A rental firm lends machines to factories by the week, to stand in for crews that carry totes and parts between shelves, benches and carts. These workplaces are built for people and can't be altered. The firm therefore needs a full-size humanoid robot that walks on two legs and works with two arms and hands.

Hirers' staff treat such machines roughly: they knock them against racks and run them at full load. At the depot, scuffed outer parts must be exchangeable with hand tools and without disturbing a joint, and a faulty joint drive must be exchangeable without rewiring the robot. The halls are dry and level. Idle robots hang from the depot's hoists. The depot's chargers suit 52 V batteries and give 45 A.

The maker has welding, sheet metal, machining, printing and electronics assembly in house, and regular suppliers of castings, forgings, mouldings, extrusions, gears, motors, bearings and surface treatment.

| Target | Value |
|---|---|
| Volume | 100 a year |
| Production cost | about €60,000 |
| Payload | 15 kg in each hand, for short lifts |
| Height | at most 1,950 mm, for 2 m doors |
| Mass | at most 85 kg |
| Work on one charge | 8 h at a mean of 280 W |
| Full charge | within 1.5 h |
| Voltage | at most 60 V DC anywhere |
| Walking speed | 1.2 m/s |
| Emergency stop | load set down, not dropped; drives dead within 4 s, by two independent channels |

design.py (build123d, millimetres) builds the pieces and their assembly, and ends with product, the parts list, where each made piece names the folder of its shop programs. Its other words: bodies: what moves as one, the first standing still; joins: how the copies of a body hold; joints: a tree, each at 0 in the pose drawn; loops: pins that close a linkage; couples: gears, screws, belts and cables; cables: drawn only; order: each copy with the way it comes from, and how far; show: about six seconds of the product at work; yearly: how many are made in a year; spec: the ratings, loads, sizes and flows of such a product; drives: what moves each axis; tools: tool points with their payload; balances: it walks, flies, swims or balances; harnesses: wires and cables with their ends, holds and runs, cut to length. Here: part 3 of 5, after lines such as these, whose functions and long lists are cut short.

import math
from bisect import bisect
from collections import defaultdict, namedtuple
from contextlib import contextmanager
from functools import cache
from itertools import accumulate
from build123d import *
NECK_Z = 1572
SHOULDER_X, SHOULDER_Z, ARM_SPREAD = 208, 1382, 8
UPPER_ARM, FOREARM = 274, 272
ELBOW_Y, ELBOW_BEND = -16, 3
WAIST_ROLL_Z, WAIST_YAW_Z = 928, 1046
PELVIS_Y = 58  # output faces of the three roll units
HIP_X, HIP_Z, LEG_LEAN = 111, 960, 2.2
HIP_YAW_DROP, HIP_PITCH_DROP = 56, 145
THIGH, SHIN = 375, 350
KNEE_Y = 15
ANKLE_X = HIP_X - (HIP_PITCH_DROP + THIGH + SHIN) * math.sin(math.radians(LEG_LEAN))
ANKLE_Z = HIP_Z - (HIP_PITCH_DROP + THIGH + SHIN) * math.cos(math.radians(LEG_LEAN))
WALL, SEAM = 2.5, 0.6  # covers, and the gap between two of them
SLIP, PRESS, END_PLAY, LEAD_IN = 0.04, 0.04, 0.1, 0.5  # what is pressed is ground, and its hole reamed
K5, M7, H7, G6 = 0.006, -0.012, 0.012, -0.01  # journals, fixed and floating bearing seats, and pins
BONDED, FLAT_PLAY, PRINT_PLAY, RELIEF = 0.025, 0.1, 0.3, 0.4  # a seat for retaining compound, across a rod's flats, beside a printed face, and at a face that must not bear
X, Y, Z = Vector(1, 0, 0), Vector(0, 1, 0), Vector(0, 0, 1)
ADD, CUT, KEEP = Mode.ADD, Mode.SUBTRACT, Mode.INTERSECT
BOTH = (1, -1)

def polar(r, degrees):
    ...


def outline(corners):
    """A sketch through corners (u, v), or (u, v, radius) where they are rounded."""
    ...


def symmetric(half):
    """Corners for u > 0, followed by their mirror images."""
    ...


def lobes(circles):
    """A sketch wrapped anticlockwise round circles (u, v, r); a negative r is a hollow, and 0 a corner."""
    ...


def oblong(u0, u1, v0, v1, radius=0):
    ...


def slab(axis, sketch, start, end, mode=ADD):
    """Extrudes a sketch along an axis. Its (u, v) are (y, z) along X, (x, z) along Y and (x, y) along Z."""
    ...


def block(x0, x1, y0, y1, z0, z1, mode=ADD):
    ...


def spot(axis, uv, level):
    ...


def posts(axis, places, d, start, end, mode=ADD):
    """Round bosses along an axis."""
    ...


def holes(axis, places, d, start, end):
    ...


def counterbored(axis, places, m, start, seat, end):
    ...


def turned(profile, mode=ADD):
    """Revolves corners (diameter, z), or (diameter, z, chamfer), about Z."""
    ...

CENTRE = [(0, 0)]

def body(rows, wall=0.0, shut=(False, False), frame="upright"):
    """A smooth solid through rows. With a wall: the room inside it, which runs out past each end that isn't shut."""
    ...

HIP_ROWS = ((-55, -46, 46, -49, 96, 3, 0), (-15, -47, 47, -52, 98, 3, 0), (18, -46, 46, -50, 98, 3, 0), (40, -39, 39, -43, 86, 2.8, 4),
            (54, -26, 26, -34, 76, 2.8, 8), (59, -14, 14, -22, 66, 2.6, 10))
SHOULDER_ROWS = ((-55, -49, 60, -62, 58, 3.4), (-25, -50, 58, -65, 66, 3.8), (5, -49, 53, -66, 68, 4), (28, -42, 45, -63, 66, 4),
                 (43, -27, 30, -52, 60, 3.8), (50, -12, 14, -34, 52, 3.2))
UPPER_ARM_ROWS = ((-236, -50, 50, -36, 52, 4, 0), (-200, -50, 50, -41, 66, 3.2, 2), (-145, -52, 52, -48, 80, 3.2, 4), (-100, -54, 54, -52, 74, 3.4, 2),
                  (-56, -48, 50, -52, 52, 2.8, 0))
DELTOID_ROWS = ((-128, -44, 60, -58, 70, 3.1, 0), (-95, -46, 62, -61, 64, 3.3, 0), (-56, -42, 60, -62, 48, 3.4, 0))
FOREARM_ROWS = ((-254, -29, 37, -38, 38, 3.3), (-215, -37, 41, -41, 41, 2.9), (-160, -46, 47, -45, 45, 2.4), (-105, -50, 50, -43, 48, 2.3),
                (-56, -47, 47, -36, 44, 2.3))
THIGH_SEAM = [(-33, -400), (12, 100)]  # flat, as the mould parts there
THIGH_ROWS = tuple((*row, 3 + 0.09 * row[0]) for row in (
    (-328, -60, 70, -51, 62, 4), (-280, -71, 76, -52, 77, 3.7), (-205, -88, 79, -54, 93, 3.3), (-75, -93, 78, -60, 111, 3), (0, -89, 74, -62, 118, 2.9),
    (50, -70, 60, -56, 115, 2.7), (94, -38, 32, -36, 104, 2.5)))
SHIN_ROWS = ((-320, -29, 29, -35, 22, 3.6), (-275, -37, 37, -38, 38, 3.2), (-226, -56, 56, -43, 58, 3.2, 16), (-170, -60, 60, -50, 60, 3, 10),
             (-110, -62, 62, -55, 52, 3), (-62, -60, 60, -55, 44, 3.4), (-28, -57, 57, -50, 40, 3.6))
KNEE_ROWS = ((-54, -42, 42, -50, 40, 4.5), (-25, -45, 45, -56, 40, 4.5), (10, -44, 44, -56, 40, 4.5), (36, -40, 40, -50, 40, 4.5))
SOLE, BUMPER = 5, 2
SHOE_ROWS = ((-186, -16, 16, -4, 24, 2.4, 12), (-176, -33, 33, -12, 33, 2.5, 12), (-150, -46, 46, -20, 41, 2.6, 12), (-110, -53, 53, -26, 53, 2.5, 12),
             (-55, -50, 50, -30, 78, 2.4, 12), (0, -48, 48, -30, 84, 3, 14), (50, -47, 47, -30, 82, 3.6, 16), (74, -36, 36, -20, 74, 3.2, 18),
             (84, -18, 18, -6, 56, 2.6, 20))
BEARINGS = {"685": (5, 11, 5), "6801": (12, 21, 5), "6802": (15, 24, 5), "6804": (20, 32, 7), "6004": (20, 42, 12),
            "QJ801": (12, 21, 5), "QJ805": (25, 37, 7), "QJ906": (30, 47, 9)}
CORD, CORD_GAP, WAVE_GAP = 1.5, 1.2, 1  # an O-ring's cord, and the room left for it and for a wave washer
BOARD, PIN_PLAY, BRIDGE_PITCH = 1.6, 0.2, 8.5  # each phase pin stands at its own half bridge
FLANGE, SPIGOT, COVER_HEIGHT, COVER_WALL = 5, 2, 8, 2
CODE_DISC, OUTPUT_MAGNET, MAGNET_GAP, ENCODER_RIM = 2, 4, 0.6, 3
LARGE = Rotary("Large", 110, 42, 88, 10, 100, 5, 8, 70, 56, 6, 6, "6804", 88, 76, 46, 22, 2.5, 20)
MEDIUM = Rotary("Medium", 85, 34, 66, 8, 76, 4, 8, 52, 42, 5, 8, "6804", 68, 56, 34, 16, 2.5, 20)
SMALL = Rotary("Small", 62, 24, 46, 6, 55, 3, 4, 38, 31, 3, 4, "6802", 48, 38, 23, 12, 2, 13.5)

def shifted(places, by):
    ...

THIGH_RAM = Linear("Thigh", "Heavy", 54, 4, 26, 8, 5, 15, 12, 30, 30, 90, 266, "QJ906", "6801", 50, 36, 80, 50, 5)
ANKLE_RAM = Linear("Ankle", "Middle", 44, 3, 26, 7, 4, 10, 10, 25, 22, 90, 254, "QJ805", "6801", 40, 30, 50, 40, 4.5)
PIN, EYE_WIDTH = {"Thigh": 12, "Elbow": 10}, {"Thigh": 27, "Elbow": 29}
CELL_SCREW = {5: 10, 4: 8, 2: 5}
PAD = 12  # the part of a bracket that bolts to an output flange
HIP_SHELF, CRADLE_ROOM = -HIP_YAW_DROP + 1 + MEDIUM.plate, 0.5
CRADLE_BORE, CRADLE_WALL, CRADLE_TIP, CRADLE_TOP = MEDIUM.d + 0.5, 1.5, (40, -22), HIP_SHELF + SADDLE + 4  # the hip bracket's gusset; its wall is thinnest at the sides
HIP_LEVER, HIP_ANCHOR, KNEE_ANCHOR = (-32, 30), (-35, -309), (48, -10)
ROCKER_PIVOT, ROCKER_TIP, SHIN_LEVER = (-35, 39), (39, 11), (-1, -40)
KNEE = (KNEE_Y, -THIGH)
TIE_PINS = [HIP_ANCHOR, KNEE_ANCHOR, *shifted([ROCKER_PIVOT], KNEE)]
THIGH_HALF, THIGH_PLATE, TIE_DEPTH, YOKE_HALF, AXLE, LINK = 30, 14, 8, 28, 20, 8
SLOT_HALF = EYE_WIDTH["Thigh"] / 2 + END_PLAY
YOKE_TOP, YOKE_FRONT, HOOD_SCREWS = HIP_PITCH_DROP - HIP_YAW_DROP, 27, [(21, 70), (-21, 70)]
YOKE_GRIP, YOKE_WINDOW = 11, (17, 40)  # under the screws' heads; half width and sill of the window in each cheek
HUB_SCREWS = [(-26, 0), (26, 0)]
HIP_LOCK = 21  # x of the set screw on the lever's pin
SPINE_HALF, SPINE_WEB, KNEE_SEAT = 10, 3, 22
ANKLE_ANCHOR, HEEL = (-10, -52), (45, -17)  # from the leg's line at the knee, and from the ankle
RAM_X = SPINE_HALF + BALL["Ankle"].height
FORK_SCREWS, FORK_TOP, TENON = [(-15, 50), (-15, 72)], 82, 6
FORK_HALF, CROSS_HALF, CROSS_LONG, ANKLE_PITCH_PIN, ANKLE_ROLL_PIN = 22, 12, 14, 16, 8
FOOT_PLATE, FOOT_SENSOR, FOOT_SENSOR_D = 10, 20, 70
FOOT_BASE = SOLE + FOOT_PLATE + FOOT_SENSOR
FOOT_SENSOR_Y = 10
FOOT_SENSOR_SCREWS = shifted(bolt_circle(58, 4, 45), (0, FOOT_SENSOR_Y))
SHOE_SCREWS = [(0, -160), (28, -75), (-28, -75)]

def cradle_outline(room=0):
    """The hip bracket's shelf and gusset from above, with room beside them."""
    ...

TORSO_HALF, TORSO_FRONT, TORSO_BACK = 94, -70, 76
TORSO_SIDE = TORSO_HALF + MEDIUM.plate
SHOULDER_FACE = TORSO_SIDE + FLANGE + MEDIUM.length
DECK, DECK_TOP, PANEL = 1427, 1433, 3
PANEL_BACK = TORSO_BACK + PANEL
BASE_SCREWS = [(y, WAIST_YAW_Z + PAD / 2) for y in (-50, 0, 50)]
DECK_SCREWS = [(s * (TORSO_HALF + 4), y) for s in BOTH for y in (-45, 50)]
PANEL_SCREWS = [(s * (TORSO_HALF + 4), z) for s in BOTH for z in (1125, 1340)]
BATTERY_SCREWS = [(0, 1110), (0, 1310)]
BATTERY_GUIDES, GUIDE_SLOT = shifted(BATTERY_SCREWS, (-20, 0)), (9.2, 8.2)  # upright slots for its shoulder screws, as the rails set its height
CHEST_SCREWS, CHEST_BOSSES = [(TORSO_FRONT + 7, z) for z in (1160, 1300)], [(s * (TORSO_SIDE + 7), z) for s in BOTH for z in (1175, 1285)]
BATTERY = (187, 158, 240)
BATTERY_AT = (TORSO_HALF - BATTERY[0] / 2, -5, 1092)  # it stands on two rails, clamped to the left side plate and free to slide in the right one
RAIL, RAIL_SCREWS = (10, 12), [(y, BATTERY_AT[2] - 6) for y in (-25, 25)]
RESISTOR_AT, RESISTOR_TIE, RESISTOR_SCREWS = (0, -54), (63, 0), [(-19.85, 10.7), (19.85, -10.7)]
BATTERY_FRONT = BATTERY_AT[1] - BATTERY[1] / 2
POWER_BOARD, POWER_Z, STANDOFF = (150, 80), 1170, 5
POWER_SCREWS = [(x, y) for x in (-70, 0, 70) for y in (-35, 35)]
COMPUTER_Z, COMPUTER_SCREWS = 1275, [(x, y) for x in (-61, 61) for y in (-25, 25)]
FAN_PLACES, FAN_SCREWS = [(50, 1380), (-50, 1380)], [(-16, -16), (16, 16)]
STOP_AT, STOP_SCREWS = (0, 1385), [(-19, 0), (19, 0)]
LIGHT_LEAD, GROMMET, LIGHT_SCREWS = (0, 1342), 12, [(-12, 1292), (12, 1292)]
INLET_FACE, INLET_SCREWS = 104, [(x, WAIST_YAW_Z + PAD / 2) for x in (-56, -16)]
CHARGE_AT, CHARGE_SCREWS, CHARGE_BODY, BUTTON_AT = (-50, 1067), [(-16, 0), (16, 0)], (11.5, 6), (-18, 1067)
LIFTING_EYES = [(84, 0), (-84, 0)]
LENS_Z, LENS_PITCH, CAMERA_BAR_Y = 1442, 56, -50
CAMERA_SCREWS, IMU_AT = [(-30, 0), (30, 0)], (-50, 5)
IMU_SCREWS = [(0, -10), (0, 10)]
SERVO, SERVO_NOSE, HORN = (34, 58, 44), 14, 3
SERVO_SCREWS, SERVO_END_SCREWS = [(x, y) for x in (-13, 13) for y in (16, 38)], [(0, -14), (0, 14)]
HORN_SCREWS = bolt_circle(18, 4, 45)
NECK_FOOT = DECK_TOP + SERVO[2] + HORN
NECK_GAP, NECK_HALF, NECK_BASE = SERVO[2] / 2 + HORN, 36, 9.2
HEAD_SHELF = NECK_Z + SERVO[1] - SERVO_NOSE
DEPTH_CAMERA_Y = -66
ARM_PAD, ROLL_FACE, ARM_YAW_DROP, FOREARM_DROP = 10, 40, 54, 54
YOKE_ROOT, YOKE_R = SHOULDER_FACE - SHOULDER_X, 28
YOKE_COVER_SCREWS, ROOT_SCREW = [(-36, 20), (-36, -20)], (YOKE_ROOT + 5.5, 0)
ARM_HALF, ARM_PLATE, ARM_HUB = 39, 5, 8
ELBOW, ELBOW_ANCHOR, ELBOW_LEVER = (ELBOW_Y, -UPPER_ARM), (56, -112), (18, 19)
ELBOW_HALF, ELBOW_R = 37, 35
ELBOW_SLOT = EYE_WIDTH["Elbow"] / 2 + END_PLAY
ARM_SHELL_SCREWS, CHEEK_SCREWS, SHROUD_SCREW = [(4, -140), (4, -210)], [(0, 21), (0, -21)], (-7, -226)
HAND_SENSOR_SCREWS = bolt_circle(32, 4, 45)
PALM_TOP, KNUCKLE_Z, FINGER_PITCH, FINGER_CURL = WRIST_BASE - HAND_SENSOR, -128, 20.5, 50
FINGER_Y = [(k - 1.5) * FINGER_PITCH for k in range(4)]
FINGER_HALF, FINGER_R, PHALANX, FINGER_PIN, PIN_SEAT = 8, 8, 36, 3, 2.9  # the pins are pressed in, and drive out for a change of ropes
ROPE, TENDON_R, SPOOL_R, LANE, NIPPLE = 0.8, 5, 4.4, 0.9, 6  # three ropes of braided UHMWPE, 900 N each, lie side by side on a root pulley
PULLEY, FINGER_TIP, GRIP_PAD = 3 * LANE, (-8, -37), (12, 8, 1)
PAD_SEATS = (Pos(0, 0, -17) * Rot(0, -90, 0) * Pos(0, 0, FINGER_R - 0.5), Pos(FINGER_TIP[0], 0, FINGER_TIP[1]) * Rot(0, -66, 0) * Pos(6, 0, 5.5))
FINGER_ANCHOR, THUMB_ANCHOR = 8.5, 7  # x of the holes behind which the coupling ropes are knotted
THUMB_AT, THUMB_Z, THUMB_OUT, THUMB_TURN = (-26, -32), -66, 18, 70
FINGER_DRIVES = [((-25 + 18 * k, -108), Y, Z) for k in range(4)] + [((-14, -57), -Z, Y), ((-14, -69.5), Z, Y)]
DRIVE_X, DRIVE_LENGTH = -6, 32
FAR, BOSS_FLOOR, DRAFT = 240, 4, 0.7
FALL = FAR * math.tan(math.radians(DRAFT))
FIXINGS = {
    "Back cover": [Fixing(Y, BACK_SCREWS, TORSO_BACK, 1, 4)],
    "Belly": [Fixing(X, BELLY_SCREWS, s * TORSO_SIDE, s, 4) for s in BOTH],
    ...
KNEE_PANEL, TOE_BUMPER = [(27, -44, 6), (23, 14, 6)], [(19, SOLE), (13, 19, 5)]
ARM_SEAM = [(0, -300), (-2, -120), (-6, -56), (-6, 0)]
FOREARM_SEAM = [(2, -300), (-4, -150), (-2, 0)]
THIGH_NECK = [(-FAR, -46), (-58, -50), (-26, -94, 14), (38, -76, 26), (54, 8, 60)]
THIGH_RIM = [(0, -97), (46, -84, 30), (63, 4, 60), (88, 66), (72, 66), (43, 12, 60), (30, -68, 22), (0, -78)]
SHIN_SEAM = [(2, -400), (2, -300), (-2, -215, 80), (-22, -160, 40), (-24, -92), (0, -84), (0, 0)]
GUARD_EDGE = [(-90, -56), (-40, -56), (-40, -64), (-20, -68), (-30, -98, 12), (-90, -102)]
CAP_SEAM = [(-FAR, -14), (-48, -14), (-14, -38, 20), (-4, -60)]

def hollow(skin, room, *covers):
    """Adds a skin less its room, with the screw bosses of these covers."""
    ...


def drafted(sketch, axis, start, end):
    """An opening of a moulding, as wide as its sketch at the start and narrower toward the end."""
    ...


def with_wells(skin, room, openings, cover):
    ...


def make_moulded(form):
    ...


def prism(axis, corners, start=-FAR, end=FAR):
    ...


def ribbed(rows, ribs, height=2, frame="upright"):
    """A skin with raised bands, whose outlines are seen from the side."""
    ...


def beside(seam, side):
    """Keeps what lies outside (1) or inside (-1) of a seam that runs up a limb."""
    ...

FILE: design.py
def make_hip_cover():
    """Its sides are relieved inside, to pass over the bracket's cradle"""
    with BuildPart() as part:
        hollow(ribbed(HIP_ROWS, [oblong(-FAR, 42, z, z + 16) for z in (-48, -12)]), body(HIP_ROWS, WALL, (False, True)), "Hip cover")
        block(-FAR, FAR, PELVIS_Y - 0.3, FAR, -FAR, FAR, CUT)
        slab(Z, cradle_outline(CRADLE_ROOM), -FAR, CRADLE_TOP + 2, CUT)
    return part.part


@cache
def shoulder_hollow():
    with BuildPart() as part:
        hollow(body(SHOULDER_ROWS), body(SHOULDER_ROWS, WALL, (False, True)), "shoulder cap", "armpit cover")
        block(-FAR, 35, ROLL_FACE - 0.6, FAR, -FAR, FAR, CUT)
    return part.part


@cache
def make_shoulder_cap():
    with BuildPart() as part:
        add(shoulder_hollow())
        slab(Y, outline([*CAP_SEAM, (-FAR, -60)]), -FAR, FAR, CUT)
    return part.part


@cache
def make_armpit_cover():
    with BuildPart() as part:
        add(shoulder_hollow())
        slab(Y, Pos(-SEAM / 2, -SEAM) * outline([*CAP_SEAM, (-FAR, -60)]), -FAR, FAR, KEEP)
    return part.part


@cache
def make_shoulder_root():
    """The neck of the shoulder cap, which stays with the yoke."""
    half = YOKE_R + PRINT_PLAY
    with BuildPart() as part:
        add(Solid.make_loft([Wire.make_circle(r, Plane.YZ.offset(x)) for x, r in ((YOKE_ROOT + 1, 42), (-56, 47), (-40, 50), (-16, 51))]))
        block(-FAR, FAR, ROLL_FACE - 1, FAR, -FAR, FAR, CUT)
        slab(X, lobes([(0, 0, half), (60, -half, 0), (60, half, 0)]), YOKE_ROOT, 0, CUT)
        holes(X, CENTRE, 76, YOKE_ROOT + ARM_PAD, 0)
        slab(Y, lobes([(0, 0, 55), (-56, -60, 0), (55, -60, 0)]), -FAR, FAR, CUT)
        counterbored(Y, [ROOT_SCREW], 3, -60, -38, -20)
    return part.part


def make_yoke_cover():
    """Hides the back of the yoke and the cable on it."""
    def lid(r, start, top, edge):
        with BuildPart(mode=Mode.PRIVATE) as solid:
            slab(Y, lobes([(0, 0, r), (YOKE_ROOT + 28 - r, r, 0), (YOKE_ROOT + 28 - r, -r, 0)]), start, top)
            fillet(solid.edges().group_by(Axis.Y)[-1], edge)
        return solid.part

    with BuildPart() as part:
        hollow(lid(31, ROLL_FACE, 65, 12), lid(31 - WALL, ROLL_FACE - 1, 65 - WALL, 12 - WALL), "Yoke cover")
        block(-FAR, YOKE_ROOT + 9, 0, FAR, -FAR, FAR, CUT)
    return part.part


@cache
def arm_hollow():
    with BuildPart() as skin:
        add(body(DELTOID_ROWS))
        slab(Y, outline([(-2, -50), (4, -64), (40, -112, 40), (70, -124), (70, -50)]), -FAR, FAR, KEEP)
        add(body(UPPER_ARM_ROWS), clean=False)
    with BuildPart() as part:
        hollow(skin.part, body(UPPER_ARM_ROWS, WALL), "outer arm shell", "inner arm shell")
        slab(X, outline([(-68, -156), (-28, -215), (-8, -240), (-70, -240)]), -FAR, FAR, CUT)
    return part.part


@cache
def make_arm_shell(side):
    with BuildPart() as part:
        add(arm_hollow(), clean=False)
        beside(ARM_SEAM, side)
    return part.part


def make_elbow_shroud():
    """Stays with the upper arm and closes the elbow's barrel, but for a slit in which the cable swings."""
    (y, z), half = SHROUD_SCREW, ELBOW_SLOT - 0.6
    with BuildPart() as part:
        posts(X, [ELBOW], 2 * ELBOW_R, -half, half)
        holes(X, [ELBOW], 2 * (ELBOW_R - 3), -FAR, FAR)
        slab(X, outline(shifted([(0, 0), (-2, 60), (-60, 60), (-60, -60), (-46, -60)], ELBOW)), -FAR, FAR, KEEP)
        slab(Y, Pos(0, ELBOW[1]) * outline(symmetric([(10, -30), (3, -14), (3, 30, 2.5)])), -FAR, FAR, CUT)
        slab(Y, outline(symmetric([(half, ELBOW[1] + ELBOW_R - 2), (half, z - 6), (ARM_HALF, z - 6), (ARM_HALF, -206)])), -21, -18)
        for s in BOTH:
            block(s * (ARM_HALF - 8), s * ARM_HALF, -21, y + 4, z - 4, z + 4)
        holes(X, [SHROUD_SCREW], 2.3, -FAR, FAR)
    return part.part


def make_hub_cap(d, height, spots):
    """A dished cap over a hinge's bearing."""
    with BuildPart() as part:
        turned([(0, 1.5), (34, 1.5), (34, 0), (d, 0), (d, height, 0.6 * height), (0.55 * d, height), (0.5 * d, height - 2), (0, height - 2)])
        counterbored(Z, spots, 3, height, 2, 0)
    return part.part


@cache
def forearm_hollow():
    with BuildPart() as part:
        hollow(body(FOREARM_ROWS), body(FOREARM_ROWS, WALL, (False, True)), "outer forearm shell", "inner forearm shell")
        holes(Z, CENTRE, SMALL.d + 1, -50, -62)
    return part.part


@cache
def make_forearm_shell(side):
    with BuildPart() as part:
        add(forearm_hollow())
        beside(FOREARM_SEAM, side)
    return part.part


def thigh_openings():
    """Room for the hip in front and behind, for the calf, and the edge above the knee."""
    tip, end = [(84, 76), (112, 92), (112, 110), (-FAR, 110)], THIGH_ROWS[0][0]
    return [prism(Y, [*THIGH_NECK, *tip], -FAR, 20), prism(Y, [(-FAR, 4), (56, 14, 20), *tip], 19, FAR),
            *drafted(outline([(21, -340), (104, -132), (104, -340)]), X, -70, 130), prism(Y, [(-FAR, end + 2 * FALL), (FAR, end), (FAR, -400), (-FAR, -400)])]


@cache
def thigh_form():
    return with_wells(body(THIGH_ROWS, frame="sideways"), body(THIGH_ROWS, WALL, frame="sideways"), thigh_openings(), "outer thigh shell")


@cache
def make_thigh_shell(side):
    with BuildPart() as part:
        if side > 0:
            add(make_moulded(thigh_form()), clean=False)
        else:
            hollow(body(THIGH_ROWS, frame="sideways"), body(THIGH_ROWS, WALL, frame="sideways"), "inner thigh shell")
            for tool in (*thigh_openings(), prism(X, [(-FAR, -46), (44, -46, 16), (44, FAR), (-FAR, FAR)])):
                add(tool, mode=CUT, clean=False)
        beside(THIGH_SEAM, side)
    return part.part


@cache
def make_thigh_rim():
    """Bonded into the outer shell, it borders the opening round the hip."""
    with BuildPart() as part:
        add(body(THIGH_ROWS, WALL + 0.08, frame="sideways"))
        slab(Y, outline(THIGH_RIM), -FAR, -12, KEEP)
        add(body(THIGH_ROWS, 2 * WALL + 0.5, frame="sideways"), mode=CUT, clean=False)
    return part.part


def make_hip_hood():
    """Rounds off the yoke between the two drums; the rod swings in its notch."""
    with BuildPart() as part:
        slab(X, lobes([(0, 0, 60), (0, YOKE_TOP - 2, 0), (-YOKE_FRONT, YOKE_TOP - 8, 6)]), -YOKE_HALF, YOKE_HALF)
        block(-FAR, FAR, -FAR, -YOKE_FRONT, 8, FAR, KEEP)
        holes(X, CENTRE, 2 * (60 - WALL), -FAR, FAR)
        slab(X, outline([(0, 0), (0, 64), (-YOKE_FRONT - 2, 64), (-46, 34)]), -FAR, FAR, CUT)
        slab(Y, oblong(-9.5, 9.5, 0, 48, 6), -FAR, 0, CUT)
        counterbored(Y, HOOD_SCREWS, 3, -FAR, -YOKE_FRONT - BOSS_FLOOR, 0)
    return part.part


def make_hip_drum():
    """Covers the head of a thigh plate; its skirt, toward +X, makes the barrel of the hip."""
    with BuildPart() as part:
        turned([(0, 0), (95, 0), (95, -THIGH_PLATE), (100, -THIGH_PLATE), (100, 8, 5), (56, 8), (52, 5), (0, 5)])
        slab(Z, outline([(-60, -60), (38, -60), (38, -30), (0, 0), (0, 60), (-60, 60)]), -THIGH_PLATE, 0, CUT)
        block(-60, -38, -60, 60, 0, 10, CUT)
        counterbored(Z, HUB_SCREWS, 3, 8, 2, 0)
    return part.part


@cache
def shin_hollow():
    with BuildPart() as part:
        hollow(body(SHIN_ROWS), body(SHIN_ROWS, WALL), "outer shin shell", "inner shin shell")
        slab(X, outline([(-90, -56), (-41, -56), (-39, -44), (-26, -32, 6), (-4, -36, 10), (80, -170), (80, 0), (-90, 0)]), -FAR, FAR, CUT)
        slab(X, outline([(-2, -330), (-6, -214, 12), (90, -206), (90, -330)]), -FAR, FAR, CUT)  # the rods leave the calf here
        slab(X, offset(outline(GUARD_EDGE), SEAM, mode=Mode.PRIVATE), -FAR, FAR, CUT)
    return part.part


@cache
def make_shin_shell(side):
    with BuildPart() as part:
        add(shin_hollow())
        beside(SHIN_SEAM, side)
    return part.part


def make_shin_guard():
    with BuildPart() as part:
        hollow(body(SHIN_ROWS, -2), body(SHIN_ROWS, 1), "Shin guard")
        slab(X, outline(GUARD_EDGE), -FAR, FAR, KEEP)
    return part.part


def make_knee_cap():
    """A sunk panel lies in its middle."""
    with BuildPart(mode=Mode.PRIVATE) as panel:
        slab(Y, outline(symmetric(KNEE_PANEL)), -FAR, 0)
        add(body(KNEE_ROWS, 1), mode=CUT, clean=False)
    with BuildPart() as part:
        hollow(body(KNEE_ROWS), body(KNEE_ROWS, WALL), "Knee cap")
        slab(X, outline([(-90, -60), (-43, -60), (-41, -40), (-21, -18, 10), (-42, 40), (-90, 40)]), -FAR, FAR, KEEP)
        add(panel.part, mode=CUT, clean=False)
    return part.part


def make_shoe():
    top = SOLE + FOOT_PLATE
    with BuildPart() as room:
        add(body(SHOE_ROWS, WALL, (True, True), "lengthwise"))
        holes(Z, SHOE_SCREWS, 9, top, 100)
    with BuildPart() as part:
        add(ribbed(SHOE_ROWS, [oblong(-183, 82, 0, 20), *(outline([(y, 26), (y + 12, 26), (y - 20, 90), (y - 32, 90)]) for y in (-96, -68, -40))], frame="lengthwise"))
        add(room.part, mode=CUT)
        block(-FAR, FAR, -FAR, FAR, -50, SOLE, CUT)
        slab(X, outline([(-52, 100), (-40, 62, 16), (30, 54, 60), (100, 62), (100, 100)]), -FAR, FAR, CUT)
        holes(Z, SHOE_SCREWS, 2.3, top, top + 9)
    return part.part


def make_toe_bumper():
    toe = SHOE_ROWS[0][0]
    with BuildPart() as part:
        slab(Y, outline(symmetric(TOE_BUMPER)), toe, toe - BUMPER)
    return part.part


def make_sole():
    with BuildPart() as part:
        slab(Z, lobes([(0, -144, 46), (14, -112, 42), (12, 48, 38), (-12, 48, 38), (-14, -112, 42)]), 0, SOLE)
        holes(Z, SHOE_SCREWS, 7, 0, SOLE)
        holes(Z, FOOT_SENSOR_SCREWS, 11, 0, SOLE)
    return part.part


# ---------------------------------------------------------------- Putting it together
places, bodies, screw_sizes = defaultdict(list), defaultdict(list, pelvis=[]), {}
joins, joints, loops, couples, drives, tendons, harnesses = [], [], [], [], [], [], []
benches = [[]]  # the order of assembly, and below it the groups that are being built aside
HOME = Location()


def point(frame, *at):
    return [round(v, 4) for v in (frame * Pos(*at)).position]


def heading(frame, way):
    return [round(v, 6) for v in (frame * Pos(way)).position - frame.position]


def along(way, at=(0, 0, 0), x=None):
    """A place whose Z points this way."""
    way = Vector(way).normalized()
    return Plane(at, x_dir=x or (Y.cross(way) if abs(way.Y) < 0.9 else X), z_dir=way).location


def place(piece, link, where):
    places[piece].append(where)
    bodies[link].append(f"{piece}-{len(places[piece])}")
    return bodies[link][-1]


def step(names, frame=HOME, way=None, travel=60):
    benches[-1].append({"put": names, **({"from": heading(frame, way), "travel": travel} if way is not None and benches[-1] else {})})


def by_way_of(last, move):
    """Adds a second straight move to a step's way out."""
    travel = last.pop("travel")
    last["path"] = [[v * travel for v in last.pop("from")], move]


def from_the_front(steps):
    """What these steps fit to the inner side of the second leg is brought in between the legs."""
    for last in (s for s in steps if "from" in s and s["from"][0] > 0.9):
        by_way_of(last, [0, -220, 0])


def fit(piece, link, where, way=Z, travel=60, **held):
    """Places one copy, which comes from its own direction `way`; held: press=, glue= or solder= the copies that hold it."""
    name = place(piece, link, where)
    step([name], where, way, travel)
    for how, others in held.items():
        joins.extend([name, other, how] for other in ([others] if isinstance(others, str) else others))
    return name


@contextmanager
def aside(name, frame, way, travel):
    """What is fitted inside is built on the bench, and then put on as one."""
    benches.append([])
    yield
    steps, first = benches.pop(), not benches[-1]
    benches[-1].append({"group": name, "steps": steps})
    step(["@" + name], frame, None if first else way, travel)


def screws(m, length, link, frame, axis, spots, level, way=1, kind="Screw M", travel=0):
    """Screws whose heads bear at this level and point along way * axis."""
    piece = f"{kind}{m:g}x{length:g}"
    screw_sizes[piece] = m, length
    step([place(piece, link, frame * along(axis * way, spot(axis, p, level))) for p in spots], frame, axis * way, travel or length + 4)


def set_screw(m, length, link, frame, at, way, pin):
    """Its tip bears on a pin of this diameter, whose axis passes through `at`."""
    fit(f"Set screw M{m}x{length}", link, frame * along(way, Vector(at) + way * (pin / 2 + length)), travel=length + 12)


def bearing(number, where, way, outer, inner, travel=40):
    """outer, inner: the link and the copy that each ring is pressed to, unless it floats."""
    rings = [place(f"Bearing {number} {ring} ring", link, where) for ring, (link, _) in (("outer", outer), ("inner", inner))]
    joins.extend([ring, seat, "press"] for ring, (_, seat) in zip(rings, (outer, inner)) if seat)
    step(rings, where, way, travel)


def coming(piece, later=0):
    """The name that the next copy of a piece will have."""
    return f"{piece}-{len(places[piece]) + 1 + later}"


def hinge(name, on, moves, frame, axis, span=None, at=(0, 0, 0)):
    joints.append({"name": name, "type": "hinge", "on": on, "moves": moves, "at": point(frame, *at), "axis": heading(frame, axis),
                   **({"range": list(span)} if span else {})})


def pinned(a, b, frame, at):
    loops.append({"between": [a, b], "at": point(frame, *at), "axis": heading(frame, X)})


RATIO = {"Large": 100, "Medium": 100, "Small": 80}
# A rotary unit's torque is worked out from its motor's current; it has no sensor of its own
ROTARY_RATING = {"Large": (96, 220, 210), "Medium": (47, 110, 330), "Small": (7, 24, 510)}  # rated and peak N m, degrees a second
Unit = namedtuple("Unit", "board frame size")


def rotary_joint(name, u, where, fixed, driven, way=-Z, travel=60, turn=0):
    """Builds a joint unit on the bench and puts it in its place; its case belongs to the link `fixed`."""
    rotor, n = name + " rotor", u.name
    with aside(name + " unit", where, way, travel):
        case, output = place(f"{n} reducer case", fixed, where), place(f"{n} flexspline", driven, where * Rot(0, 0, turn))
        step([case, output])
        # Wave generator and both bearings are pressed on the bare shaft. The front bearing then slips into the output, with anaerobic retaining compound
        with aside(name + " shaft", where, -Z, 40):
            shaft = fit(f"{n} rotor shaft", rotor, where)
            cam = fit(f"{n} wave generator", rotor, where, Z, 40, press=shaft)
            bearing(u.bearing, where * Pos(0, 0, u.hub), Z, (driven, None), (rotor, shaft))
            joins.append([coming(f"Bearing {u.bearing} outer ring", -1), output, "glue"])
            bearing(u.bearing, where * Pos(0, 0, u.web + 2), -Z, (fixed, None), (rotor, shaft))
        with aside(name + " housing", where, -Z, 70):
            housing = fit(f"{n} housing", fixed, where)
            fit(f"Wave washer {u.bearing}", fixed, where * Pos(0, 0, u.web + 2 - WAVE_GAP))
            stator = fit(f"{n} stator", fixed, where, -Z, glue=housing)
        magnets = fit(f"{n} rotor", rotor, where * Pos(0, 0, u.coil - u.stack), -Z, glue=shaft)
        fit(f"Code disc {u.shaft}", rotor, where * Pos(0, 0, u.tail), -Z, glue=shaft)
        tube = fit(f"{n} cable tube", driven, where, -Z, 100, glue=output)
        board = fit(f"{n} driver board", fixed, where * Pos(0, 0, u.board) * Rot(0, 180, 0), solder=stator)
        fit(f"Encoder ring {u.tube}", driven, where * Pos(0, 0, u.back - MAGNET_GAP - OUTPUT_MAGNET), -Z, glue=tube)
        fit(f"O-ring {u.room:g}", fixed, where * Pos(0, 0, u.back - CORD_GAP), -Z, 30)
        lid = fit(f"{n} rear cover", fixed, where, -Z)
        fit(f"Tube bush {u.tube}", fixed, where * Pos(0, 0, u.top), -Z, 10, press=lid)
        screws(u.cover_m, 10, fixed, where, Z, u.cover_circle, u.top, -1)
    hinge(rotor, fixed, rotor, where, Z, at=(0, 0, u.web))
    main = next(j for j in joints if j["name"] == name)
    sense = round(Vector(main["axis"]).dot(Vector(heading(where, Z)))) * (1 if main["on"] == fixed else -1)
    couples.append({"follows": rotor, "drive": name, "ratio": -RATIO[n] * sense, "between": [cam, output], "unit": True})
    drives.append({"joint": name, "by": [stator, magnets], **dict(zip(("rated", "peak", "speed"), ROTARY_RATING[n]))})
    return Unit(board, where, u)


def unit_screws(u, link, where, from_front=False):
    """Through housing and reducer into the link's tapped circle."""
    length = {"Large": 45, "Medium": 35, "Small": 25}[u.name]
    screws(u.m, length, link, where, Z, u.mount, *((-1 - u.plate, 1) if from_front else (-u.length - FLANGE, -1)))

def linear_actuator(name, a, link, tail, tip, pin_axis, way, travel=70, ball_axes=None, driven=None, driver=None):
    """Builds an actuator on the bench and puts it between two points. Gives its unit, and its stator and rotor."""
    line = Vector(tip) - Vector(tail)
    square = Vector(pin_axis) - line.normalized() * Vector(pin_axis).dot(line.normalized())
    where, out = along(line, tail, square), line.length - a.reach
    clocked = where * Rot(0, 0, a.clock)
    case, rotor, rod = name + " case", name + " rotor", name + " rod"
    nut, bracket = coming(f"{a.name} roller nut"), coming(f"{a.size} bearing bracket")

    def fit_eye(end, piece, owner, at, carrier):
        ball = [place(piece + " ball", carrier, along(ball_axes[end], at.position))] if ball_axes else []
        step([place(piece, owner, at), *ball], at, -Z, 30)

    with aside(name, HOME, Vector(way), travel):
        housing = fit(f"{a.name} actuator housing", case, where)
        stator = fit(f"{a.size} stator", case, clocked, -Z, 130, glue=housing)
        with aside(name + " screw", where, Z, 150):
            screw = place(f"{a.name} roller rod", rod, where * Pos(0, 0, out))
            step([place(f"{a.name} roller nut", rotor, where), screw])
            magnets = fit(f"{a.size} rotor", rotor, where * Pos(0, 0, a.coil + 3), -Z, 110, glue=nut)
            fit(f"Sensor magnet {BEARINGS[a.rear][0] / 2:g}", rotor, where * Pos(0, 0, a.tail - 1), -Z, glue=nut)
            bearing(a.front, where * Pos(0, 0, a.thrust), Z, (case, housing), (rotor, nut), line.length - a.thrust)
            fit(f"{a.size} lock nut", rotor, where * Pos(0, 0, a.nose - 6), Z, line.length - a.thrust)
        ring = fit(f"{a.size} {'nose cap' if ball_axes else 'retaining ring'}", case, where, Z, line.length - a.thrust)
        if ball_axes:
            fit(f"{a.size} rod guide", case, where, Z, line.length - a.thrust, press=ring)
        with aside(name + " bracket", where, -Z, 40):
            fit(f"{a.size} bearing bracket", case, clocked)
            bearing(a.rear, where * Pos(0, 0, a.tail), Z, (case, bracket), (rotor, nut))
        for turn in (0, 180) if a.power.pad else ():
            fit(f"{a.size} gap pad", case, clocked * Rot(0, 0, turn), -Z, 30, glue=bracket)
        board = fit(driver or DRIVERS[a.size], case, clocked * Pos(0, 0, a.bracket) * Rot(180, 0, 0), solder=stator)
        fit(f"O-ring {a.room:g}", case, where * Pos(0, 0, a.board - CORD_GAP), -Z, 30)
        with aside(name + " cap", where, -Z, 30):
            fit(f"{a.size} rear cap", case, clocked)
            fit_eye(0, f"{a.name} load cell", case, where, link)
            screws(a.cell_m, CELL_SCREW[a.cell_m], case, clocked, Z, a.cell_screws, a.cap + a.cell_grip)
        screws(a.m, {4: 20, 3: 16, 2: 12}[a.m], case, where, Z, a.lugs, a.cap, -1)
        fit_eye(1, f"{a.name} rod eye", rod, where * Pos(0, 0, line.length) * Rot(180, 0, 0), driven)
    if ball_axes:
        # Only the friction of its rod ends and its cables keep it from rocking further about its own line
        joints.append({"name": case, "type": "ball", "on": link, "moves": case, "at": tail, "axis": heading(where, Z),
                       "range": {"tilt": [-10, 10], "lean": [-10, 10], "turn": [-2, 2]}})
        loops.append({"between": [rod, driven], "at": tip, "axis": ball_axes[1], "type": "ball"})
    else:
        hinge(case, link, case, where, X, (-12, 12))
        pinned(rod, driven, where, (0, 0, line.length))
    joints.append({"name": rod, "type": "slide", "on": case, "moves": rod, "at": tip, "axis": heading(where, Z), "range": [round(-out, 2), round(a.stroke - out, 2)]})
    hinge(rotor, case, rotor, where, Z, at=(0, 0, a.thrust))
    couples.append({"follows": rotor, "drive": rod, "ratio": -360 / a.lead, "between": [nut, screw], "unit": True})
    return Unit(board, clocked, a), [stator, magnets]


DRIVERS = {"Heavy": "Heavy driver board", "Middle": "Actuator driver board", "Light": "Wrist driver"}
units = {}


def build_pelvis():
    fit("Pelvis carrier", "pelvis", HOME)
    hinge("waist roll", "pelvis", "waist", Pos(0, PELVIS_Y, WAIST_ROLL_Z), Y, (-10, 10))
    hinge("waist yaw", "waist", "torso", Pos(0, 0, WAIST_YAW_Z), Z, (-45, 45))
    where = along(-Y, (0, PELVIS_Y, WAIST_ROLL_Z))
    units["waist roll"] = rotary_joint("waist roll", LARGE, where, "pelvis", "waist")
    unit_screws(LARGE, "pelvis", where)
    fit("Waist bracket", "waist", HOME, -Y)
    screws(LARGE.out_m, 16, "waist", where, Z, LARGE.output, 6)
    where = Pos(0, 0, WAIST_YAW_Z)
    units["waist yaw"] = rotary_joint("waist yaw", LARGE, where, "waist", "torso", Z)
    unit_screws(LARGE, "waist", where, from_front=True)
    wire_waist()
    for side, s in SIDES:
        build_hip(side, s)
    cover("Waist apron", "waist", HOME, -Y)
    cover("Waist cover", "waist", HOME, -Z)


def leg_frames(s):
    hip = Pos(s * HIP_X, 0, HIP_Z) * Rot(0, s * LEG_LEAN, 0)
    thigh = hip * Pos(0, 0, -HIP_PITCH_DROP)
    shin = thigh * Pos(0, 0, -THIGH)
    return hip, thigh, shin, shin * Pos(0, 0, -SHIN), Pos(s * ANKLE_X, 0, 0)


def across(frame, at, x=0, way=1):
    """A place on a pin that lies along X."""
    return frame * along(X * way, (x, *at))


def build_hip(side, s):
    hip = leg_frames(s)[0]
    roll, yaw = f"{side} hip", f"{side} hip yoke"
    hinge(f"{side} hip roll", "pelvis", roll, hip, Y * -s, (LEG_LEAN - 15, LEG_LEAN + 40), (0, PELVIS_Y, 0))
    hinge(f"{side} hip yaw", roll, yaw, hip, Z * s, (-30, 60), (0, 0, -HIP_YAW_DROP))
    where = along(-Y, (s * HIP_X, PELVIS_Y, HIP_Z))
    units[f"{side} hip roll"] = rotary_joint(f"{side} hip roll", LARGE, where, "pelvis", roll, turn=-s * LEG_LEAN)
    output = hip * along(-Y, (0, PELVIS_Y, 0))
    unit_screws(LARGE, "pelvis", where)
    fit("Hip bracket", roll, hip, -Y)
    screws(LARGE.out_m, 16, roll, output, Z, LARGE.output, 6)
    where = hip * along(-Z, (0, 0, -HIP_YAW_DROP), Y)
    units[f"{side} hip yaw"] = rotary_joint(f"{side} hip yaw", MEDIUM, where, roll, yaw, travel=110)
    unit_screws(MEDIUM, roll, where)
    wire_hip(side, s)
    cover("Hip cover", roll, hip, Z)


def build_yoke(side, s):
    thigh, yaw = leg_frames(s)[1], f"{side} hip yoke"
    with aside(f"{side} yoke", thigh, -Z, 40):
        yoke = fit("Hip yoke", yaw, thigh)
        for w in BOTH:
            fit("Hip stub axle", yaw, across(thigh, (0, 0), w * YOKE_HALF, w), press=yoke)
    for w in (0, *BOTH):
        screws(MEDIUM.out_m, 20, yaw, thigh, Z, [p for p in MEDIUM.output if int(p[0] / SLOT_HALF) == w], YOKE_TOP - YOKE_GRIP, -1)
        if w:
            by_way_of(benches[-1][-1], heading(thigh, X * 40 * w))


def build_foot(side, s):
    floor, foot = leg_frames(s)[4], f"{side} foot"
    ankle = floor * Pos(0, 0, ANKLE_Z)
    with aside(foot, HOME, -Z, 60):
        plate = fit("Foot plate", foot, floor)
        fit("Foot force sensor", foot, floor * Pos(0, FOOT_SENSOR_Y, SOLE + FOOT_PLATE))
        screws(6, 12, foot, floor, Z, FOOT_SENSOR_SCREWS, SOLE + 6.5, -1)
        bracket = fit("Foot bracket", foot, ankle)
        screws(6, 12, foot, floor, Z, FOOT_SENSOR_SCREWS, FOOT_BASE + 4)
        for w in BOTH:
            fit("Bush 8x10", foot, ankle * along(Y * w, (0, w * (CROSS_LONG + END_PLAY), 0)), travel=12, press=bracket)
        dress_foot(foot, floor, plate)


def build_shin(side, s):
    _, _, frame, ankle, floor = leg_frames(s)
    shin, cross, foot = f"{side} shin", f"{side} ankle cross", f"{side} foot"
    sole = floor * Pos(0, 0, ANKLE_Z)
    hinge(f"{side} ankle pitch", shin, cross, ankle, -X, (-87.5, 42.5))
    hinge(f"{side} ankle roll", cross, foot, ankle, Y * -s, (-40 - LEG_LEAN, 15 - LEG_LEAN))
    spine = fit("Shin spine", shin, frame)
    fit("Knee axle", shin, across(frame, (KNEE_Y, 0)), press=spine)
    fit("Knee spacer", shin, across(frame, (KNEE_Y, 0), -SPINE_HALF, -1))
    fit("Bush 12x20", shin, across(frame * Pos(0, KNEE_Y, 0), SHIN_LEVER, -SPINE_HALF), press=spine)
    fork = fit("Ankle fork", shin, ankle, -Z)
    screws(6, 35, shin, ankle, X, FORK_SCREWS, FORK_HALF - 7)
    for w in BOTH:
        fit("Bush 16x10", shin, across(ankle, (0, 0), w * (CROSS_HALF + END_PLAY), w), press=fork)
    fit("Ankle cross", cross, ankle, -Z)
    fit("Ankle cross pin", cross, across(ankle, (0, 0), 0, s))
    build_foot(side, s)
    fit("Dowel 8x50", cross, ankle * along(-Y, (0, 25, 0)), travel=52)
    set_screw(5, 16, cross, ankle, (0, 0, 0), X * s, ANKLE_ROLL_PIN)
    # The foot is rolled square to the shin while each actuator's two studs are screwed in; here it comes in between their two axes
    for w, which, axis, other in ((s, "outer", "pitch", "roll"), (-s, "inner", "roll", "pitch")):
        name = f"{side} {which} ankle actuator"
        units[name], motor = linear_actuator(name, ANKLE_RAM, shin, point(frame, w * RAM_X, *ANKLE_ANCHOR), point(sole, w * RAM_X, *HEEL), heading(frame, X),
                                             heading(frame * Rot(0, -s * LEG_LEAN / 2, 0), X * w), ball_axes=(heading(frame, X * w), heading(sole, X * w)), driven=foot,
                                             driver="End driver board" if which == "inner" else None)
        # Both actuators work both axes; the ratings hold with the foot level, and the pitch lever falls to 17 at the end of its range
        lever = (HEEL[0] if axis == "pitch" else RAM_X) / 1000
        drives.append({"joint": f"{side} ankle {axis}", "by": motor, "rated": round(2 * 2000 * lever), "peak": round(2 * 4000 * lever), "speed": 330,
                       "with": f"{side} ankle {other}"})


def build_leg(side, s):
    build_yoke(side, s)
    _, frame, lower, *_ = leg_frames(s)
    knee = lower * Pos(0, KNEE_Y, 0)
    yaw, thigh, shin, rocker, link = (f"{side} {n}" for n in ("hip yoke", "thigh", "shin", "knee rocker", "knee link"))
    hinge(f"{side} hip pitch", yaw, thigh, frame, -X, (-30, 105))
    hinge(f"{side} knee", thigh, shin, knee, X, (0, 145))
    hinge(rocker, thigh, rocker, knee, X, (-0.5, 68), (0, *ROCKER_PIVOT))
    hinge(link, rocker, link, knee, X, (-26, 7), (0, *ROCKER_TIP))
    pinned(link, shin, knee, (0, *SHIN_LEVER))
    stubs, axle = dict(zip(BOTH, (coming("Hip stub axle", -2), coming("Hip stub axle", -1)))), coming("Knee axle")

    def side_plate(w):
        with aside(f"{side} thigh plate {'A' if w > 0 else 'B'}", frame, X * w, 20):
            plate = fit("Thigh plate A" if w > 0 else "Thigh plate B", thigh, frame)
            for at, inner in (((0, 0), (yaw, stubs[w])), (KNEE, (shin, axle))):
                bearing("6004", across(frame, at, w * THIGH_HALF, w), -Z, (thigh, plate), inner)

    def bar(start, end, x):
        return knee * along(X, (x, *start), Vector(0, *end) - Vector(0, *start))

    def lock(owner, start, end, x):
        for w in BOTH:
            set_screw(3, 4, owner, bar(start, end, w * x), (math.dist(start, end), 0, 0), Y, PIN["Thigh"] + G6)

    side_plate(-s)
    fit("Thigh tie pin", thigh, across(knee, ROCKER_PIVOT, 0, s))
    with aside(f"{side} lower leg", frame, X * s, 100):
        build_shin(side, s)
        for w in BOTH:
            eye_bar = fit("Knee link", link, bar(ROCKER_TIP, SHIN_LEVER, w * (SLOT_HALF + LINK / 2)), Z * w)
            fit("Bush 12x8", link, across(knee, ROCKER_TIP, w * SLOT_HALF, w), press=eye_bar)
        fit("Link pin", link, across(knee, SHIN_LEVER))
        lock(link, ROCKER_TIP, SHIN_LEVER, SLOT_HALF + LINK / 2)
    for w in (-s, s):
        x = w * (SLOT_HALF + LINK + END_PLAY)
        with aside(f"{side} rocker {'A' if w > 0 else 'B'}", frame, X * s, 80):
            eye_bar = fit("Knee rocker", rocker, bar(ROCKER_PIVOT, ROCKER_TIP, x + w * LINK / 2))
            fit("Bush 12x8", rocker, across(knee, ROCKER_PIVOT, x, w), press=eye_bar)
        if w != s:
            benches[-1][-4:] = benches[-1][-2:] + benches[-1][-4:-2]  # the inner rocker lies under the links
            fit("Rocker sleeve", thigh, across(knee, ROCKER_PIVOT, x + s * END_PLAY, s), travel=80)
    for joint, anchor, tip, driven, lever, way in (("hip pitch", HIP_ANCHOR, point(frame, 0, *HIP_LEVER), yaw, 0.044, -Y),
                                                   ("knee", KNEE_ANCHOR, point(knee, 0, *ROCKER_TIP), rocker, 0.04, Y)):
        name = f"{side} {joint} actuator"
        units[name], motor = linear_actuator(name, THIGH_RAM, thigh, point(frame, 0, *anchor), tip, heading(frame, X), heading(frame, way), driven=driven)
        drives.append({"joint": f"{side} {joint}", "by": motor, "rated": round(4000 * lever), "peak": round(8200 * lever), "speed": 390})
    fit("Dowel 12x55", yaw, across(frame, HIP_LEVER, -s * 27.5, s))
    set_screw(4, 6, yaw, frame, (HIP_LOCK, *HIP_LEVER), -Y, PIN["Thigh"])
    fit("Rocker pin", rocker, across(knee, ROCKER_TIP, 0, s))
    lock(rocker, ROCKER_PIVOT, ROCKER_TIP, SLOT_HALF + END_PLAY + 1.5 * LINK)
    for at, way in ((HIP_ANCHOR, -Y), (KNEE_ANCHOR, Y)):
        step([place("Anchor sleeve", thigh, across(frame, at, w * SLOT_HALF, w)) for w in BOTH], frame, way)
        fit("Thigh tie pin", thigh, across(frame, at, 0, s), travel=80)
    side_plate(s)
    for w in BOTH:
        screws(6, 12, thigh, frame, X, TIE_PINS, w * (THIGH_HALF + THIGH_PLATE - 3), w)


WELL_DEPTH = {"outer thigh shell": 70, "outer shin shell": 50, "inner shin shell": 60, "inner thigh shell": 36, "Pelvis cover": 110, "Back cover": 45, "Belly": 40, "Lumbar cover": 40,
              "Knee cap": 50, "Shin guard": 56}


def cover(name, link, frame, way, side=None, s=1, travel=120):
    """Puts a cover on and screws it to its frame."""
    piece = f"{side.title()} {name}" if side else name
    if name == "outer thigh shell":
        with aside(piece.lower(), frame, way, travel):
            copy = fit(piece, link, frame)
            fit(f"{side.title()} thigh rim", link, frame, -way, glue=copy)
    else:
        copy = fit(piece, link, frame, way, travel)
    for f in FIXINGS[name]:
        screws(f.m, 10, link, frame, f.axis, f.spots, s * (f.face + f.way * BOSS_FLOOR), s * f.way, travel=WELL_DEPTH.get(name, 0))
    return copy


def shell_pair(limb, link, frame, side, s):
    cover(f"inner {limb} shell", link, frame, X * -s, side, s, 47 if limb == "shin" else 75)
    cover(f"outer {limb} shell", link, frame, X * s, side, s, 90)


def hub_cap(piece, link, where, spots):
    fit(piece, link, where, travel=20)
    screws(3, 8, link, where, Z, spots, 2, travel=36)


def dress_foot(foot, floor, plate):
    shoe = fit("Shoe", foot, floor, travel=110)
    screws(2.9, 13, foot, floor, Z, SHOE_SCREWS, SOLE + 4, -1, "Tapping screw ")
    fit("Sole", foot, floor, -Z, glue=plate)
    fit("Toe bumper", foot, floor, -Y, 20, glue=shoe)


def dress_leg(side, s):
    _, thigh, shin, *_ = leg_frames(s)
    outside, first = THIGH_HALF + THIGH_PLATE, len(benches[-1])
    for w in BOTH:
        hub_cap("Hip drum A" if w < 0 else "Hip drum B", f"{side} thigh", thigh * along(X * w, (w * outside, 0, 0), Y * w), HUB_SCREWS)
        hub_cap("Knee hub cap", f"{side} thigh", thigh * along(X * w, (w * outside, *KNEE), Y), HUB_SCREWS)
    cover("Knee cap", f"{side} shin", shin, -Y)
    fit("Hip hood", f"{side} hip yoke", thigh, -Y)
    screws(3, 10, f"{side} hip yoke", thigh, Y, HOOD_SCREWS, -YOKE_FRONT - BOSS_FLOOR, -1)
    shell_pair("thigh", f"{side} thigh", thigh, side, s)
    shell_pair("shin", f"{side} shin", shin, side, s)
    cover("Shin guard", f"{side} shin", shin, -Y)
    if s < 0:
        from_the_front(benches[-1][first:])


def on_panel(x, z, lift=0):
    """A place on the electronics panel: its Z points back, and its Y up."""
    return along(Y, (x, PANEL_BACK + lift, z), -X)


def build_torso():
    fit("Torso base", "torso", HOME)
    screws(LARGE.out_m, 16, "torso", HOME, Z, LARGE.output, WAIST_YAW_Z + 6)
    fit("Brake resistor", "torso", Pos(*RESISTOR_AT, WAIST_YAW_Z + PAD))
    screws(3, 8, "torso", HOME, Z, shifted(RESISTOR_SCREWS, RESISTOR_AT), WAIST_YAW_Z + PAD + 2)
    for side, s in SIDES:
        fit("Torso side", "torso", Pos(s * (TORSO_HALF + MEDIUM.plate / 2), 0, 0), X * s)
        screws(6, 20, "torso", HOME, X, BASE_SCREWS, s * TORSO_SIDE, s)
        fit("Battery rail", "torso", Rot(0, 0, 90 - 90 * s), -X, 20)
        screws(4, 16, "torso", HOME, X, RAIL_SCREWS, s * TORSO_SIDE, s)
        where, name = along(X * s, (s * SHOULDER_FACE, 0, SHOULDER_Z), -Y), f"{side} shoulder pitch"
        hinge(name, "torso", f"{side} shoulder yoke", Pos(where.position), -X, (-30, 120))
        units[name] = rotary_joint(name, MEDIUM, where, "torso", f"{side} shoulder yoke", Z)
        unit_screws(MEDIUM, "torso", where, from_front=True)
    fit("Battery", "torso", Pos(BATTERY_AT), -Y, 180)
    screws(6, 16, "torso", HOME, X, BATTERY_SCREWS, TORSO_SIDE)
    step([place("Shoulder screw", "torso", across(HOME, at, TORSO_HALF - BATTERY[0], -1)) for at in BATTERY_GUIDES], HOME, -X, 25)
    fit("Light bar", "torso", HOME, -Y)
    screws(3, 8, "torso", HOME, Y, LIGHT_SCREWS, BATTERY_FRONT - 3, -1)
    with aside("inlet", HOME, Y, 40):
        fit("Inlet bracket", "torso", HOME)
        fit("Power button", "torso", along(Y, spot(Y, BUTTON_AT, INLET_FACE)), travel=30)
        fit("Nut M8", "torso", along(-Y, spot(Y, BUTTON_AT, INLET_FACE - 4)), travel=30)
        fit("Charge socket", "torso", along(Y, spot(Y, CHARGE_AT, INLET_FACE - 4)), -Z, 30)
        screws(3, 8, "torso", HOME, Y, shifted(CHARGE_SCREWS, CHARGE_AT), INLET_FACE)
    screws(3, 12, "torso", HOME, Y, INLET_SCREWS, TORSO_BACK + 6, travel=36)
    with aside("deck", HOME, Z, 40):
        fit("Shoulder deck", "torso", HOME)
        servo("neck yaw", Pos(0, 0, DECK_TOP + SERVO[2] / 2), "torso", "neck", Z)
        screws(3, 10, "torso", HOME, Z, SERVO_SCREWS, DECK, -1)
        for piece, at, spots in (("Camera bar", (0, CAMERA_BAR_Y), CAMERA_SCREWS), ("Inertial unit", IMU_AT, IMU_SCREWS)):
            fit(piece, "torso", Pos(*at, DECK_TOP))
            screws(3, 12, "torso", HOME, Z, shifted(spots, at), DECK, -1)
        for at in LIFTING_EYES:
            fit("Lifting eye", "torso", Pos(*at, DECK_TOP))
            fit("Nut M8", "torso", along(-Z, (*at, DECK)), travel=20)
    screws(4, 16, "torso", HOME, Z, DECK_SCREWS, DECK_TOP)
    with aside("electronics", HOME, Y, 40):
        panel = fit("Electronics panel", "torso", HOME)
        fit(f"Grommet {GROMMET}", "torso", on_panel(*LIGHT_LEAD, -PANEL), travel=12, snap=panel)
        step([place("Board spacer", "torso", on_panel(x, POWER_Z + z)) for x, z in POWER_SCREWS], HOME, Y, 20)
        for piece, where, spots, height, length in (("Power board", on_panel(0, POWER_Z, STANDOFF), POWER_SCREWS, BOARD, 10),
                                                    ("Computer", on_panel(0, COMPUTER_Z), COMPUTER_SCREWS, 3, 6),
                                                    ("Stop button", on_panel(*STOP_AT), STOP_SCREWS, 3, 6),
                                                    *(("Fan", on_panel(*at) * Rot(0, 0, 90), FAN_SCREWS, 10, 14) for at in FAN_PLACES)):
            fit(piece, "torso", where)
            screws(3, length, "torso", where, Z, spots, height)
    screws(4, 10, "torso", HOME, Y, PANEL_SCREWS, PANEL_BACK)


def servo(joint, where, fixed, driven, way):
    parts = [place("Neck servo", fixed, where), place("Neck servo horn", driven, where)]
    step(parts, where, way, 50)
    drives.append({"joint": joint, "by": parts, "rated": 3, "peak": 10, "speed": 180})


def build_head():
    hinge("neck yaw", "torso", "neck", Pos(0, 0, NECK_FOOT), Z, (-60, 60))
    hinge("neck pitch", "neck", "head", Pos(0, 0, NECK_Z), X, (-30, 30))
    fit("Neck fork", "neck", HOME)
    screws(2.5, 12, "neck", HOME, Z, HORN_SCREWS, NECK_FOOT + NECK_BASE)
    servo("neck pitch", along(X, (0, 0, NECK_Z), Y), "head", "neck", Y)
    for s in BOTH:
        screws(2.5, 10, "neck", HOME, X, shifted(HORN_SCREWS, (0, NECK_Z)), s * (NECK_GAP + 7.2), s)
    with aside("head frame", HOME, Z, 30):
        fit("Head plate", "head", HOME)
        fit("Depth camera", "head", Pos(0, DEPTH_CAMERA_Y, HEAD_SHELF + 8))
        screws(3, 14, "head", HOME, Z, shifted(CAMERA_SCREWS, (0, DEPTH_CAMERA_Y)), HEAD_SHELF, -1)
    screws(3, 12, "head", HOME, Z, [(z, x) for x, z in SERVO_END_SCREWS], HEAD_SHELF + 8)


def dress_midriff():
    cover("Pelvis cover", "pelvis", HOME, Y)
    cover("Belly", "torso", HOME, -Y)
    cover("Lumbar cover", "torso", HOME, Y)
    for s in BOTH:
        middle = Pos(0, 0, sum(z for _, z in CHEST_SCREWS) / 2)
        fit("Chest rail", "torso", middle * Rot(0, 90 - 90 * s, 0) * middle.inverse(), -Y)
        screws(4, 10, "torso", HOME, X, CHEST_SCREWS, s * (TORSO_SIDE + BOSS_FLOOR), s)


def dress_trunk():
    with aside("chest", HOME, -Y, 140):
        chest = fit("Chest", "torso", HOME)
        fit("Light strip", "torso", HOME, -Z, 80, glue=chest)
    screws(4.2, 25, "torso", HOME, Y, CHEST_BOSSES, TORSO_FRONT + 14, 1, "Tapping screw ", 170)
    back = cover("Back cover", "torso", HOME, Y)
    fit("Collar half", "torso", HOME, -Y, glue=chest)
    fit("Collar half", "torso", Rot(0, 0, 180), -Y, glue=back)
    jaw = cover("Jaw", "head", HOME, -Y)
    fit("Visor", "head", HOME, (-Y + Z).normalized(), 140, glue=jaw)
    cover("Helmet", "head", HOME, Y)


def arm_frames(s):
    """The shoulder, the arm as it hangs, the elbow, the forearm and the wrist."""
    shoulder = Pos(s * SHOULDER_X, 0, SHOULDER_Z)
    arm = shoulder * Rot(0, -s * ARM_SPREAD, 0)
    elbow = arm * Pos(0, *ELBOW) * Rot(-ELBOW_BEND, 0, 0)
    forearm = elbow * Pos(0, -ELBOW_Y, 0)
    return shoulder, arm, elbow, forearm, forearm * Pos(0, 0, -FOREARM)


def tendon(*stations):
    # A rope is drawn from where it leaves its spool, without its turns on it
    tendons.append({"d": ROPE, "finish": "white plastic", "through": [[link, point(frame, *at), heading(frame, way)] for link, frame, at, way in stations]})


def wrap(link, frame, lane, sense, *angles):
    """Stations of a rope on a pulley about Y; an angle counts from +X toward +Z."""
    return [(link, frame, (x, lane * LANE, z), Vector(-z, 0, x) * sense / TENDON_R) for x, z in (polar(TENDON_R, angle) for angle in angles)]


def phalanx(piece, link, frame, seat):
    bone = fit(piece, link, frame)
    fit("Tendon pulley", link, frame * along(Y, (0, -PULLEY / 2, 0), Z), X, 16, glue=bone)
    fit("Grip pad", link, frame * seat, travel=10, glue=bone)
    return bone


def build_digit(name, on, root, way, anchor):
    """Two phalanges. Two crossed ropes from the anchor turn the outer joint as far as the inner one. Gives the ends of flexor (-1) and extensor (1)."""
    first = root * Rot(0, FINGER_CURL, 0)
    second = first * Pos(0, 0, -PHALANX) * Rot(0, FINGER_CURL, 0)
    with aside(name, root, way, 30):
        proximal = phalanx("Proximal phalanx", name, first, PAD_SEATS[0])
        with aside(name + " tip", second, -Z, 20):
            phalanx("Distal phalanx", name + " tip", second, PAD_SEATS[1])
        fit("Finger pin", name, second * along(Y, (0, -FINGER_HALF, 0)), travel=18, press=proximal)
    hinge(name, on, name, root, Y, (-FINGER_CURL, 90 - FINGER_CURL))
    hinge(name + " tip", name, name + " tip", second, Y, (-FINGER_CURL, 90 - FINGER_CURL))
    couples.append({"follows": name + " tip", "drive": name, "ratio": 1, "cable": True})
    start, knuckle, slant = [(on, root, *station) for station in anchor], first * Pos(0, 0, -PHALANX), math.degrees(math.asin(2 * TENDON_R / PHALANX))
    tendon(*start, *wrap(on, root, 1, -1, -20), *wrap(name, first, 1, -1, -slant), *wrap(name, knuckle, 1, 1, 180 - slant), *wrap(name + " tip", second, 1, 1, 270))
    tendon(*start, *wrap(on, root, 0, 1, 100), *wrap(name, first, 0, 1, 180 + slant), *wrap(name, knuckle, 0, -1, slant), *wrap(name + " tip", second, 0, -1, 0, -90))
    return {w: wrap(name, first, -1, -w, *[0] * (w > 0), -90) for w in BOTH}


def build_hand(side, s, wrist):
    hand, spools = f"{side} hand", []
    names = [f"{side} {n}" for n in ("index", "middle", "ring", "little", "thumb turn", "thumb")]
    palm = fit(f"{side.title()} palm", hand, wrist)
    fit("Wrist force sensor", hand, wrist * Pos(0, 0, PALM_TOP))
    screws(3, 8, hand, wrist, Z, HAND_SENSOR_SCREWS, PALM_TOP - 3, -1, travel=105)
    for name, (at, axis, lie) in zip(names, FINGER_DRIVES):
        where = wrist * along(axis, (s * DRIVE_X, *at), lie)
        parts = [place("Finger motor", hand, where), place("Tendon spool", name + " spool", where)]
        step(parts, wrist, X * s, 40)
        joins.append([parts[0], palm, "glue"])
        hinge(name + " spool", hand, name + " spool", where, Z)
        drives.append({"joint": name, "by": parts, "rated": 0.5, "peak": 1.2, "speed": 200})
        spools.append((*parts, Vector(s * DRIVE_X, *at) + axis * 3))
    fit("Hand controller", hand, wrist * Rot(0, 0, 90 - 90 * s), X, 30, solder=[motor for motor, *_ in spools])
    for name, y, (*_, drum) in zip(names, FINGER_Y, spools):
        root = wrist * along(Z, (0, y, KNUCKLE_Z), X * s)
        ends = build_digit(name, hand, root, -Z, [((FINGER_ANCHOR, 0, z), -Z) for z in (11, 9)])
        for w in BOTH:
            tendon((name + " spool", wrist, drum + X * (SPOOL_R * w * s), -Z), *((hand, root, (w * TENDON_R, -LANE, z), -Z) for z in (11, 1)), *ends[w])
    fit("Knuckle pin", hand, wrist * along(Y, (0, -43, KNUCKLE_Z)), travel=90, press=palm)
    out = Vector(-s * math.sin(math.radians(THUMB_TURN)), -math.cos(math.radians(THUMB_TURN)), 0)
    base, turn, thumb = wrist * along(Z, (s * THUMB_AT[0], THUMB_AT[1], THUMB_Z), out), *names[4:]
    hinge(turn, hand, turn, base, Z * -s, (-THUMB_TURN, 90 - THUMB_TURN))
    knuckle = fit("Thumb base", turn, base, X, 20)
    fit("Thumb base pin", hand, base * Pos(0, 0, -12), travel=30, press=palm)
    root = base * along(-X, (THUMB_OUT, 0, 0), Z)
    ends = build_digit(thumb, turn, root, X, [((FINGER_R, 0, THUMB_OUT - THUMB_ANCHOR), -X), ((TENDON_R, 0, 10), -Z)])
    fit("Thumb pin", turn, base * along(Y * s, (THUMB_OUT, -11 * s, 0)), travel=24, press=knuckle)
    # The thumb's flexor and extensor pass its hub on opposite sides: as it turns, one pays out what the other takes up, and the controller turns their spool along
    for w in BOTH:
        doors = [(hand, wrist, (-16 * s, -20 + 2 * w, THUMB_Z + z), X * -s) for z in (3, 3 * w)]
        tendon((turn + " spool", wrist, spools[4][2] + Y * SPOOL_R * w, X * -s), doors[0], (turn, base, (0, -TENDON_R * s * w, 5), X),
               (turn, base, (THUMB_ANCHOR, 0, 5), Y * s * w))
        tendon((thumb + " spool", wrist, spools[5][2] + Y * SPOOL_R * w, X * -s), doors[1], (turn, base, (0, -TENDON_R * s * w, 3.5 * w), X),
               *((turn, root, (w * TENDON_R, -LANE, z), -Z) for z in (9.5, 1)), *ends[w])
    couples.extend({"follows": name + " spool", "drive": name, "ratio": TENDON_R / SPOOL_R, "cable": True} for name in names)
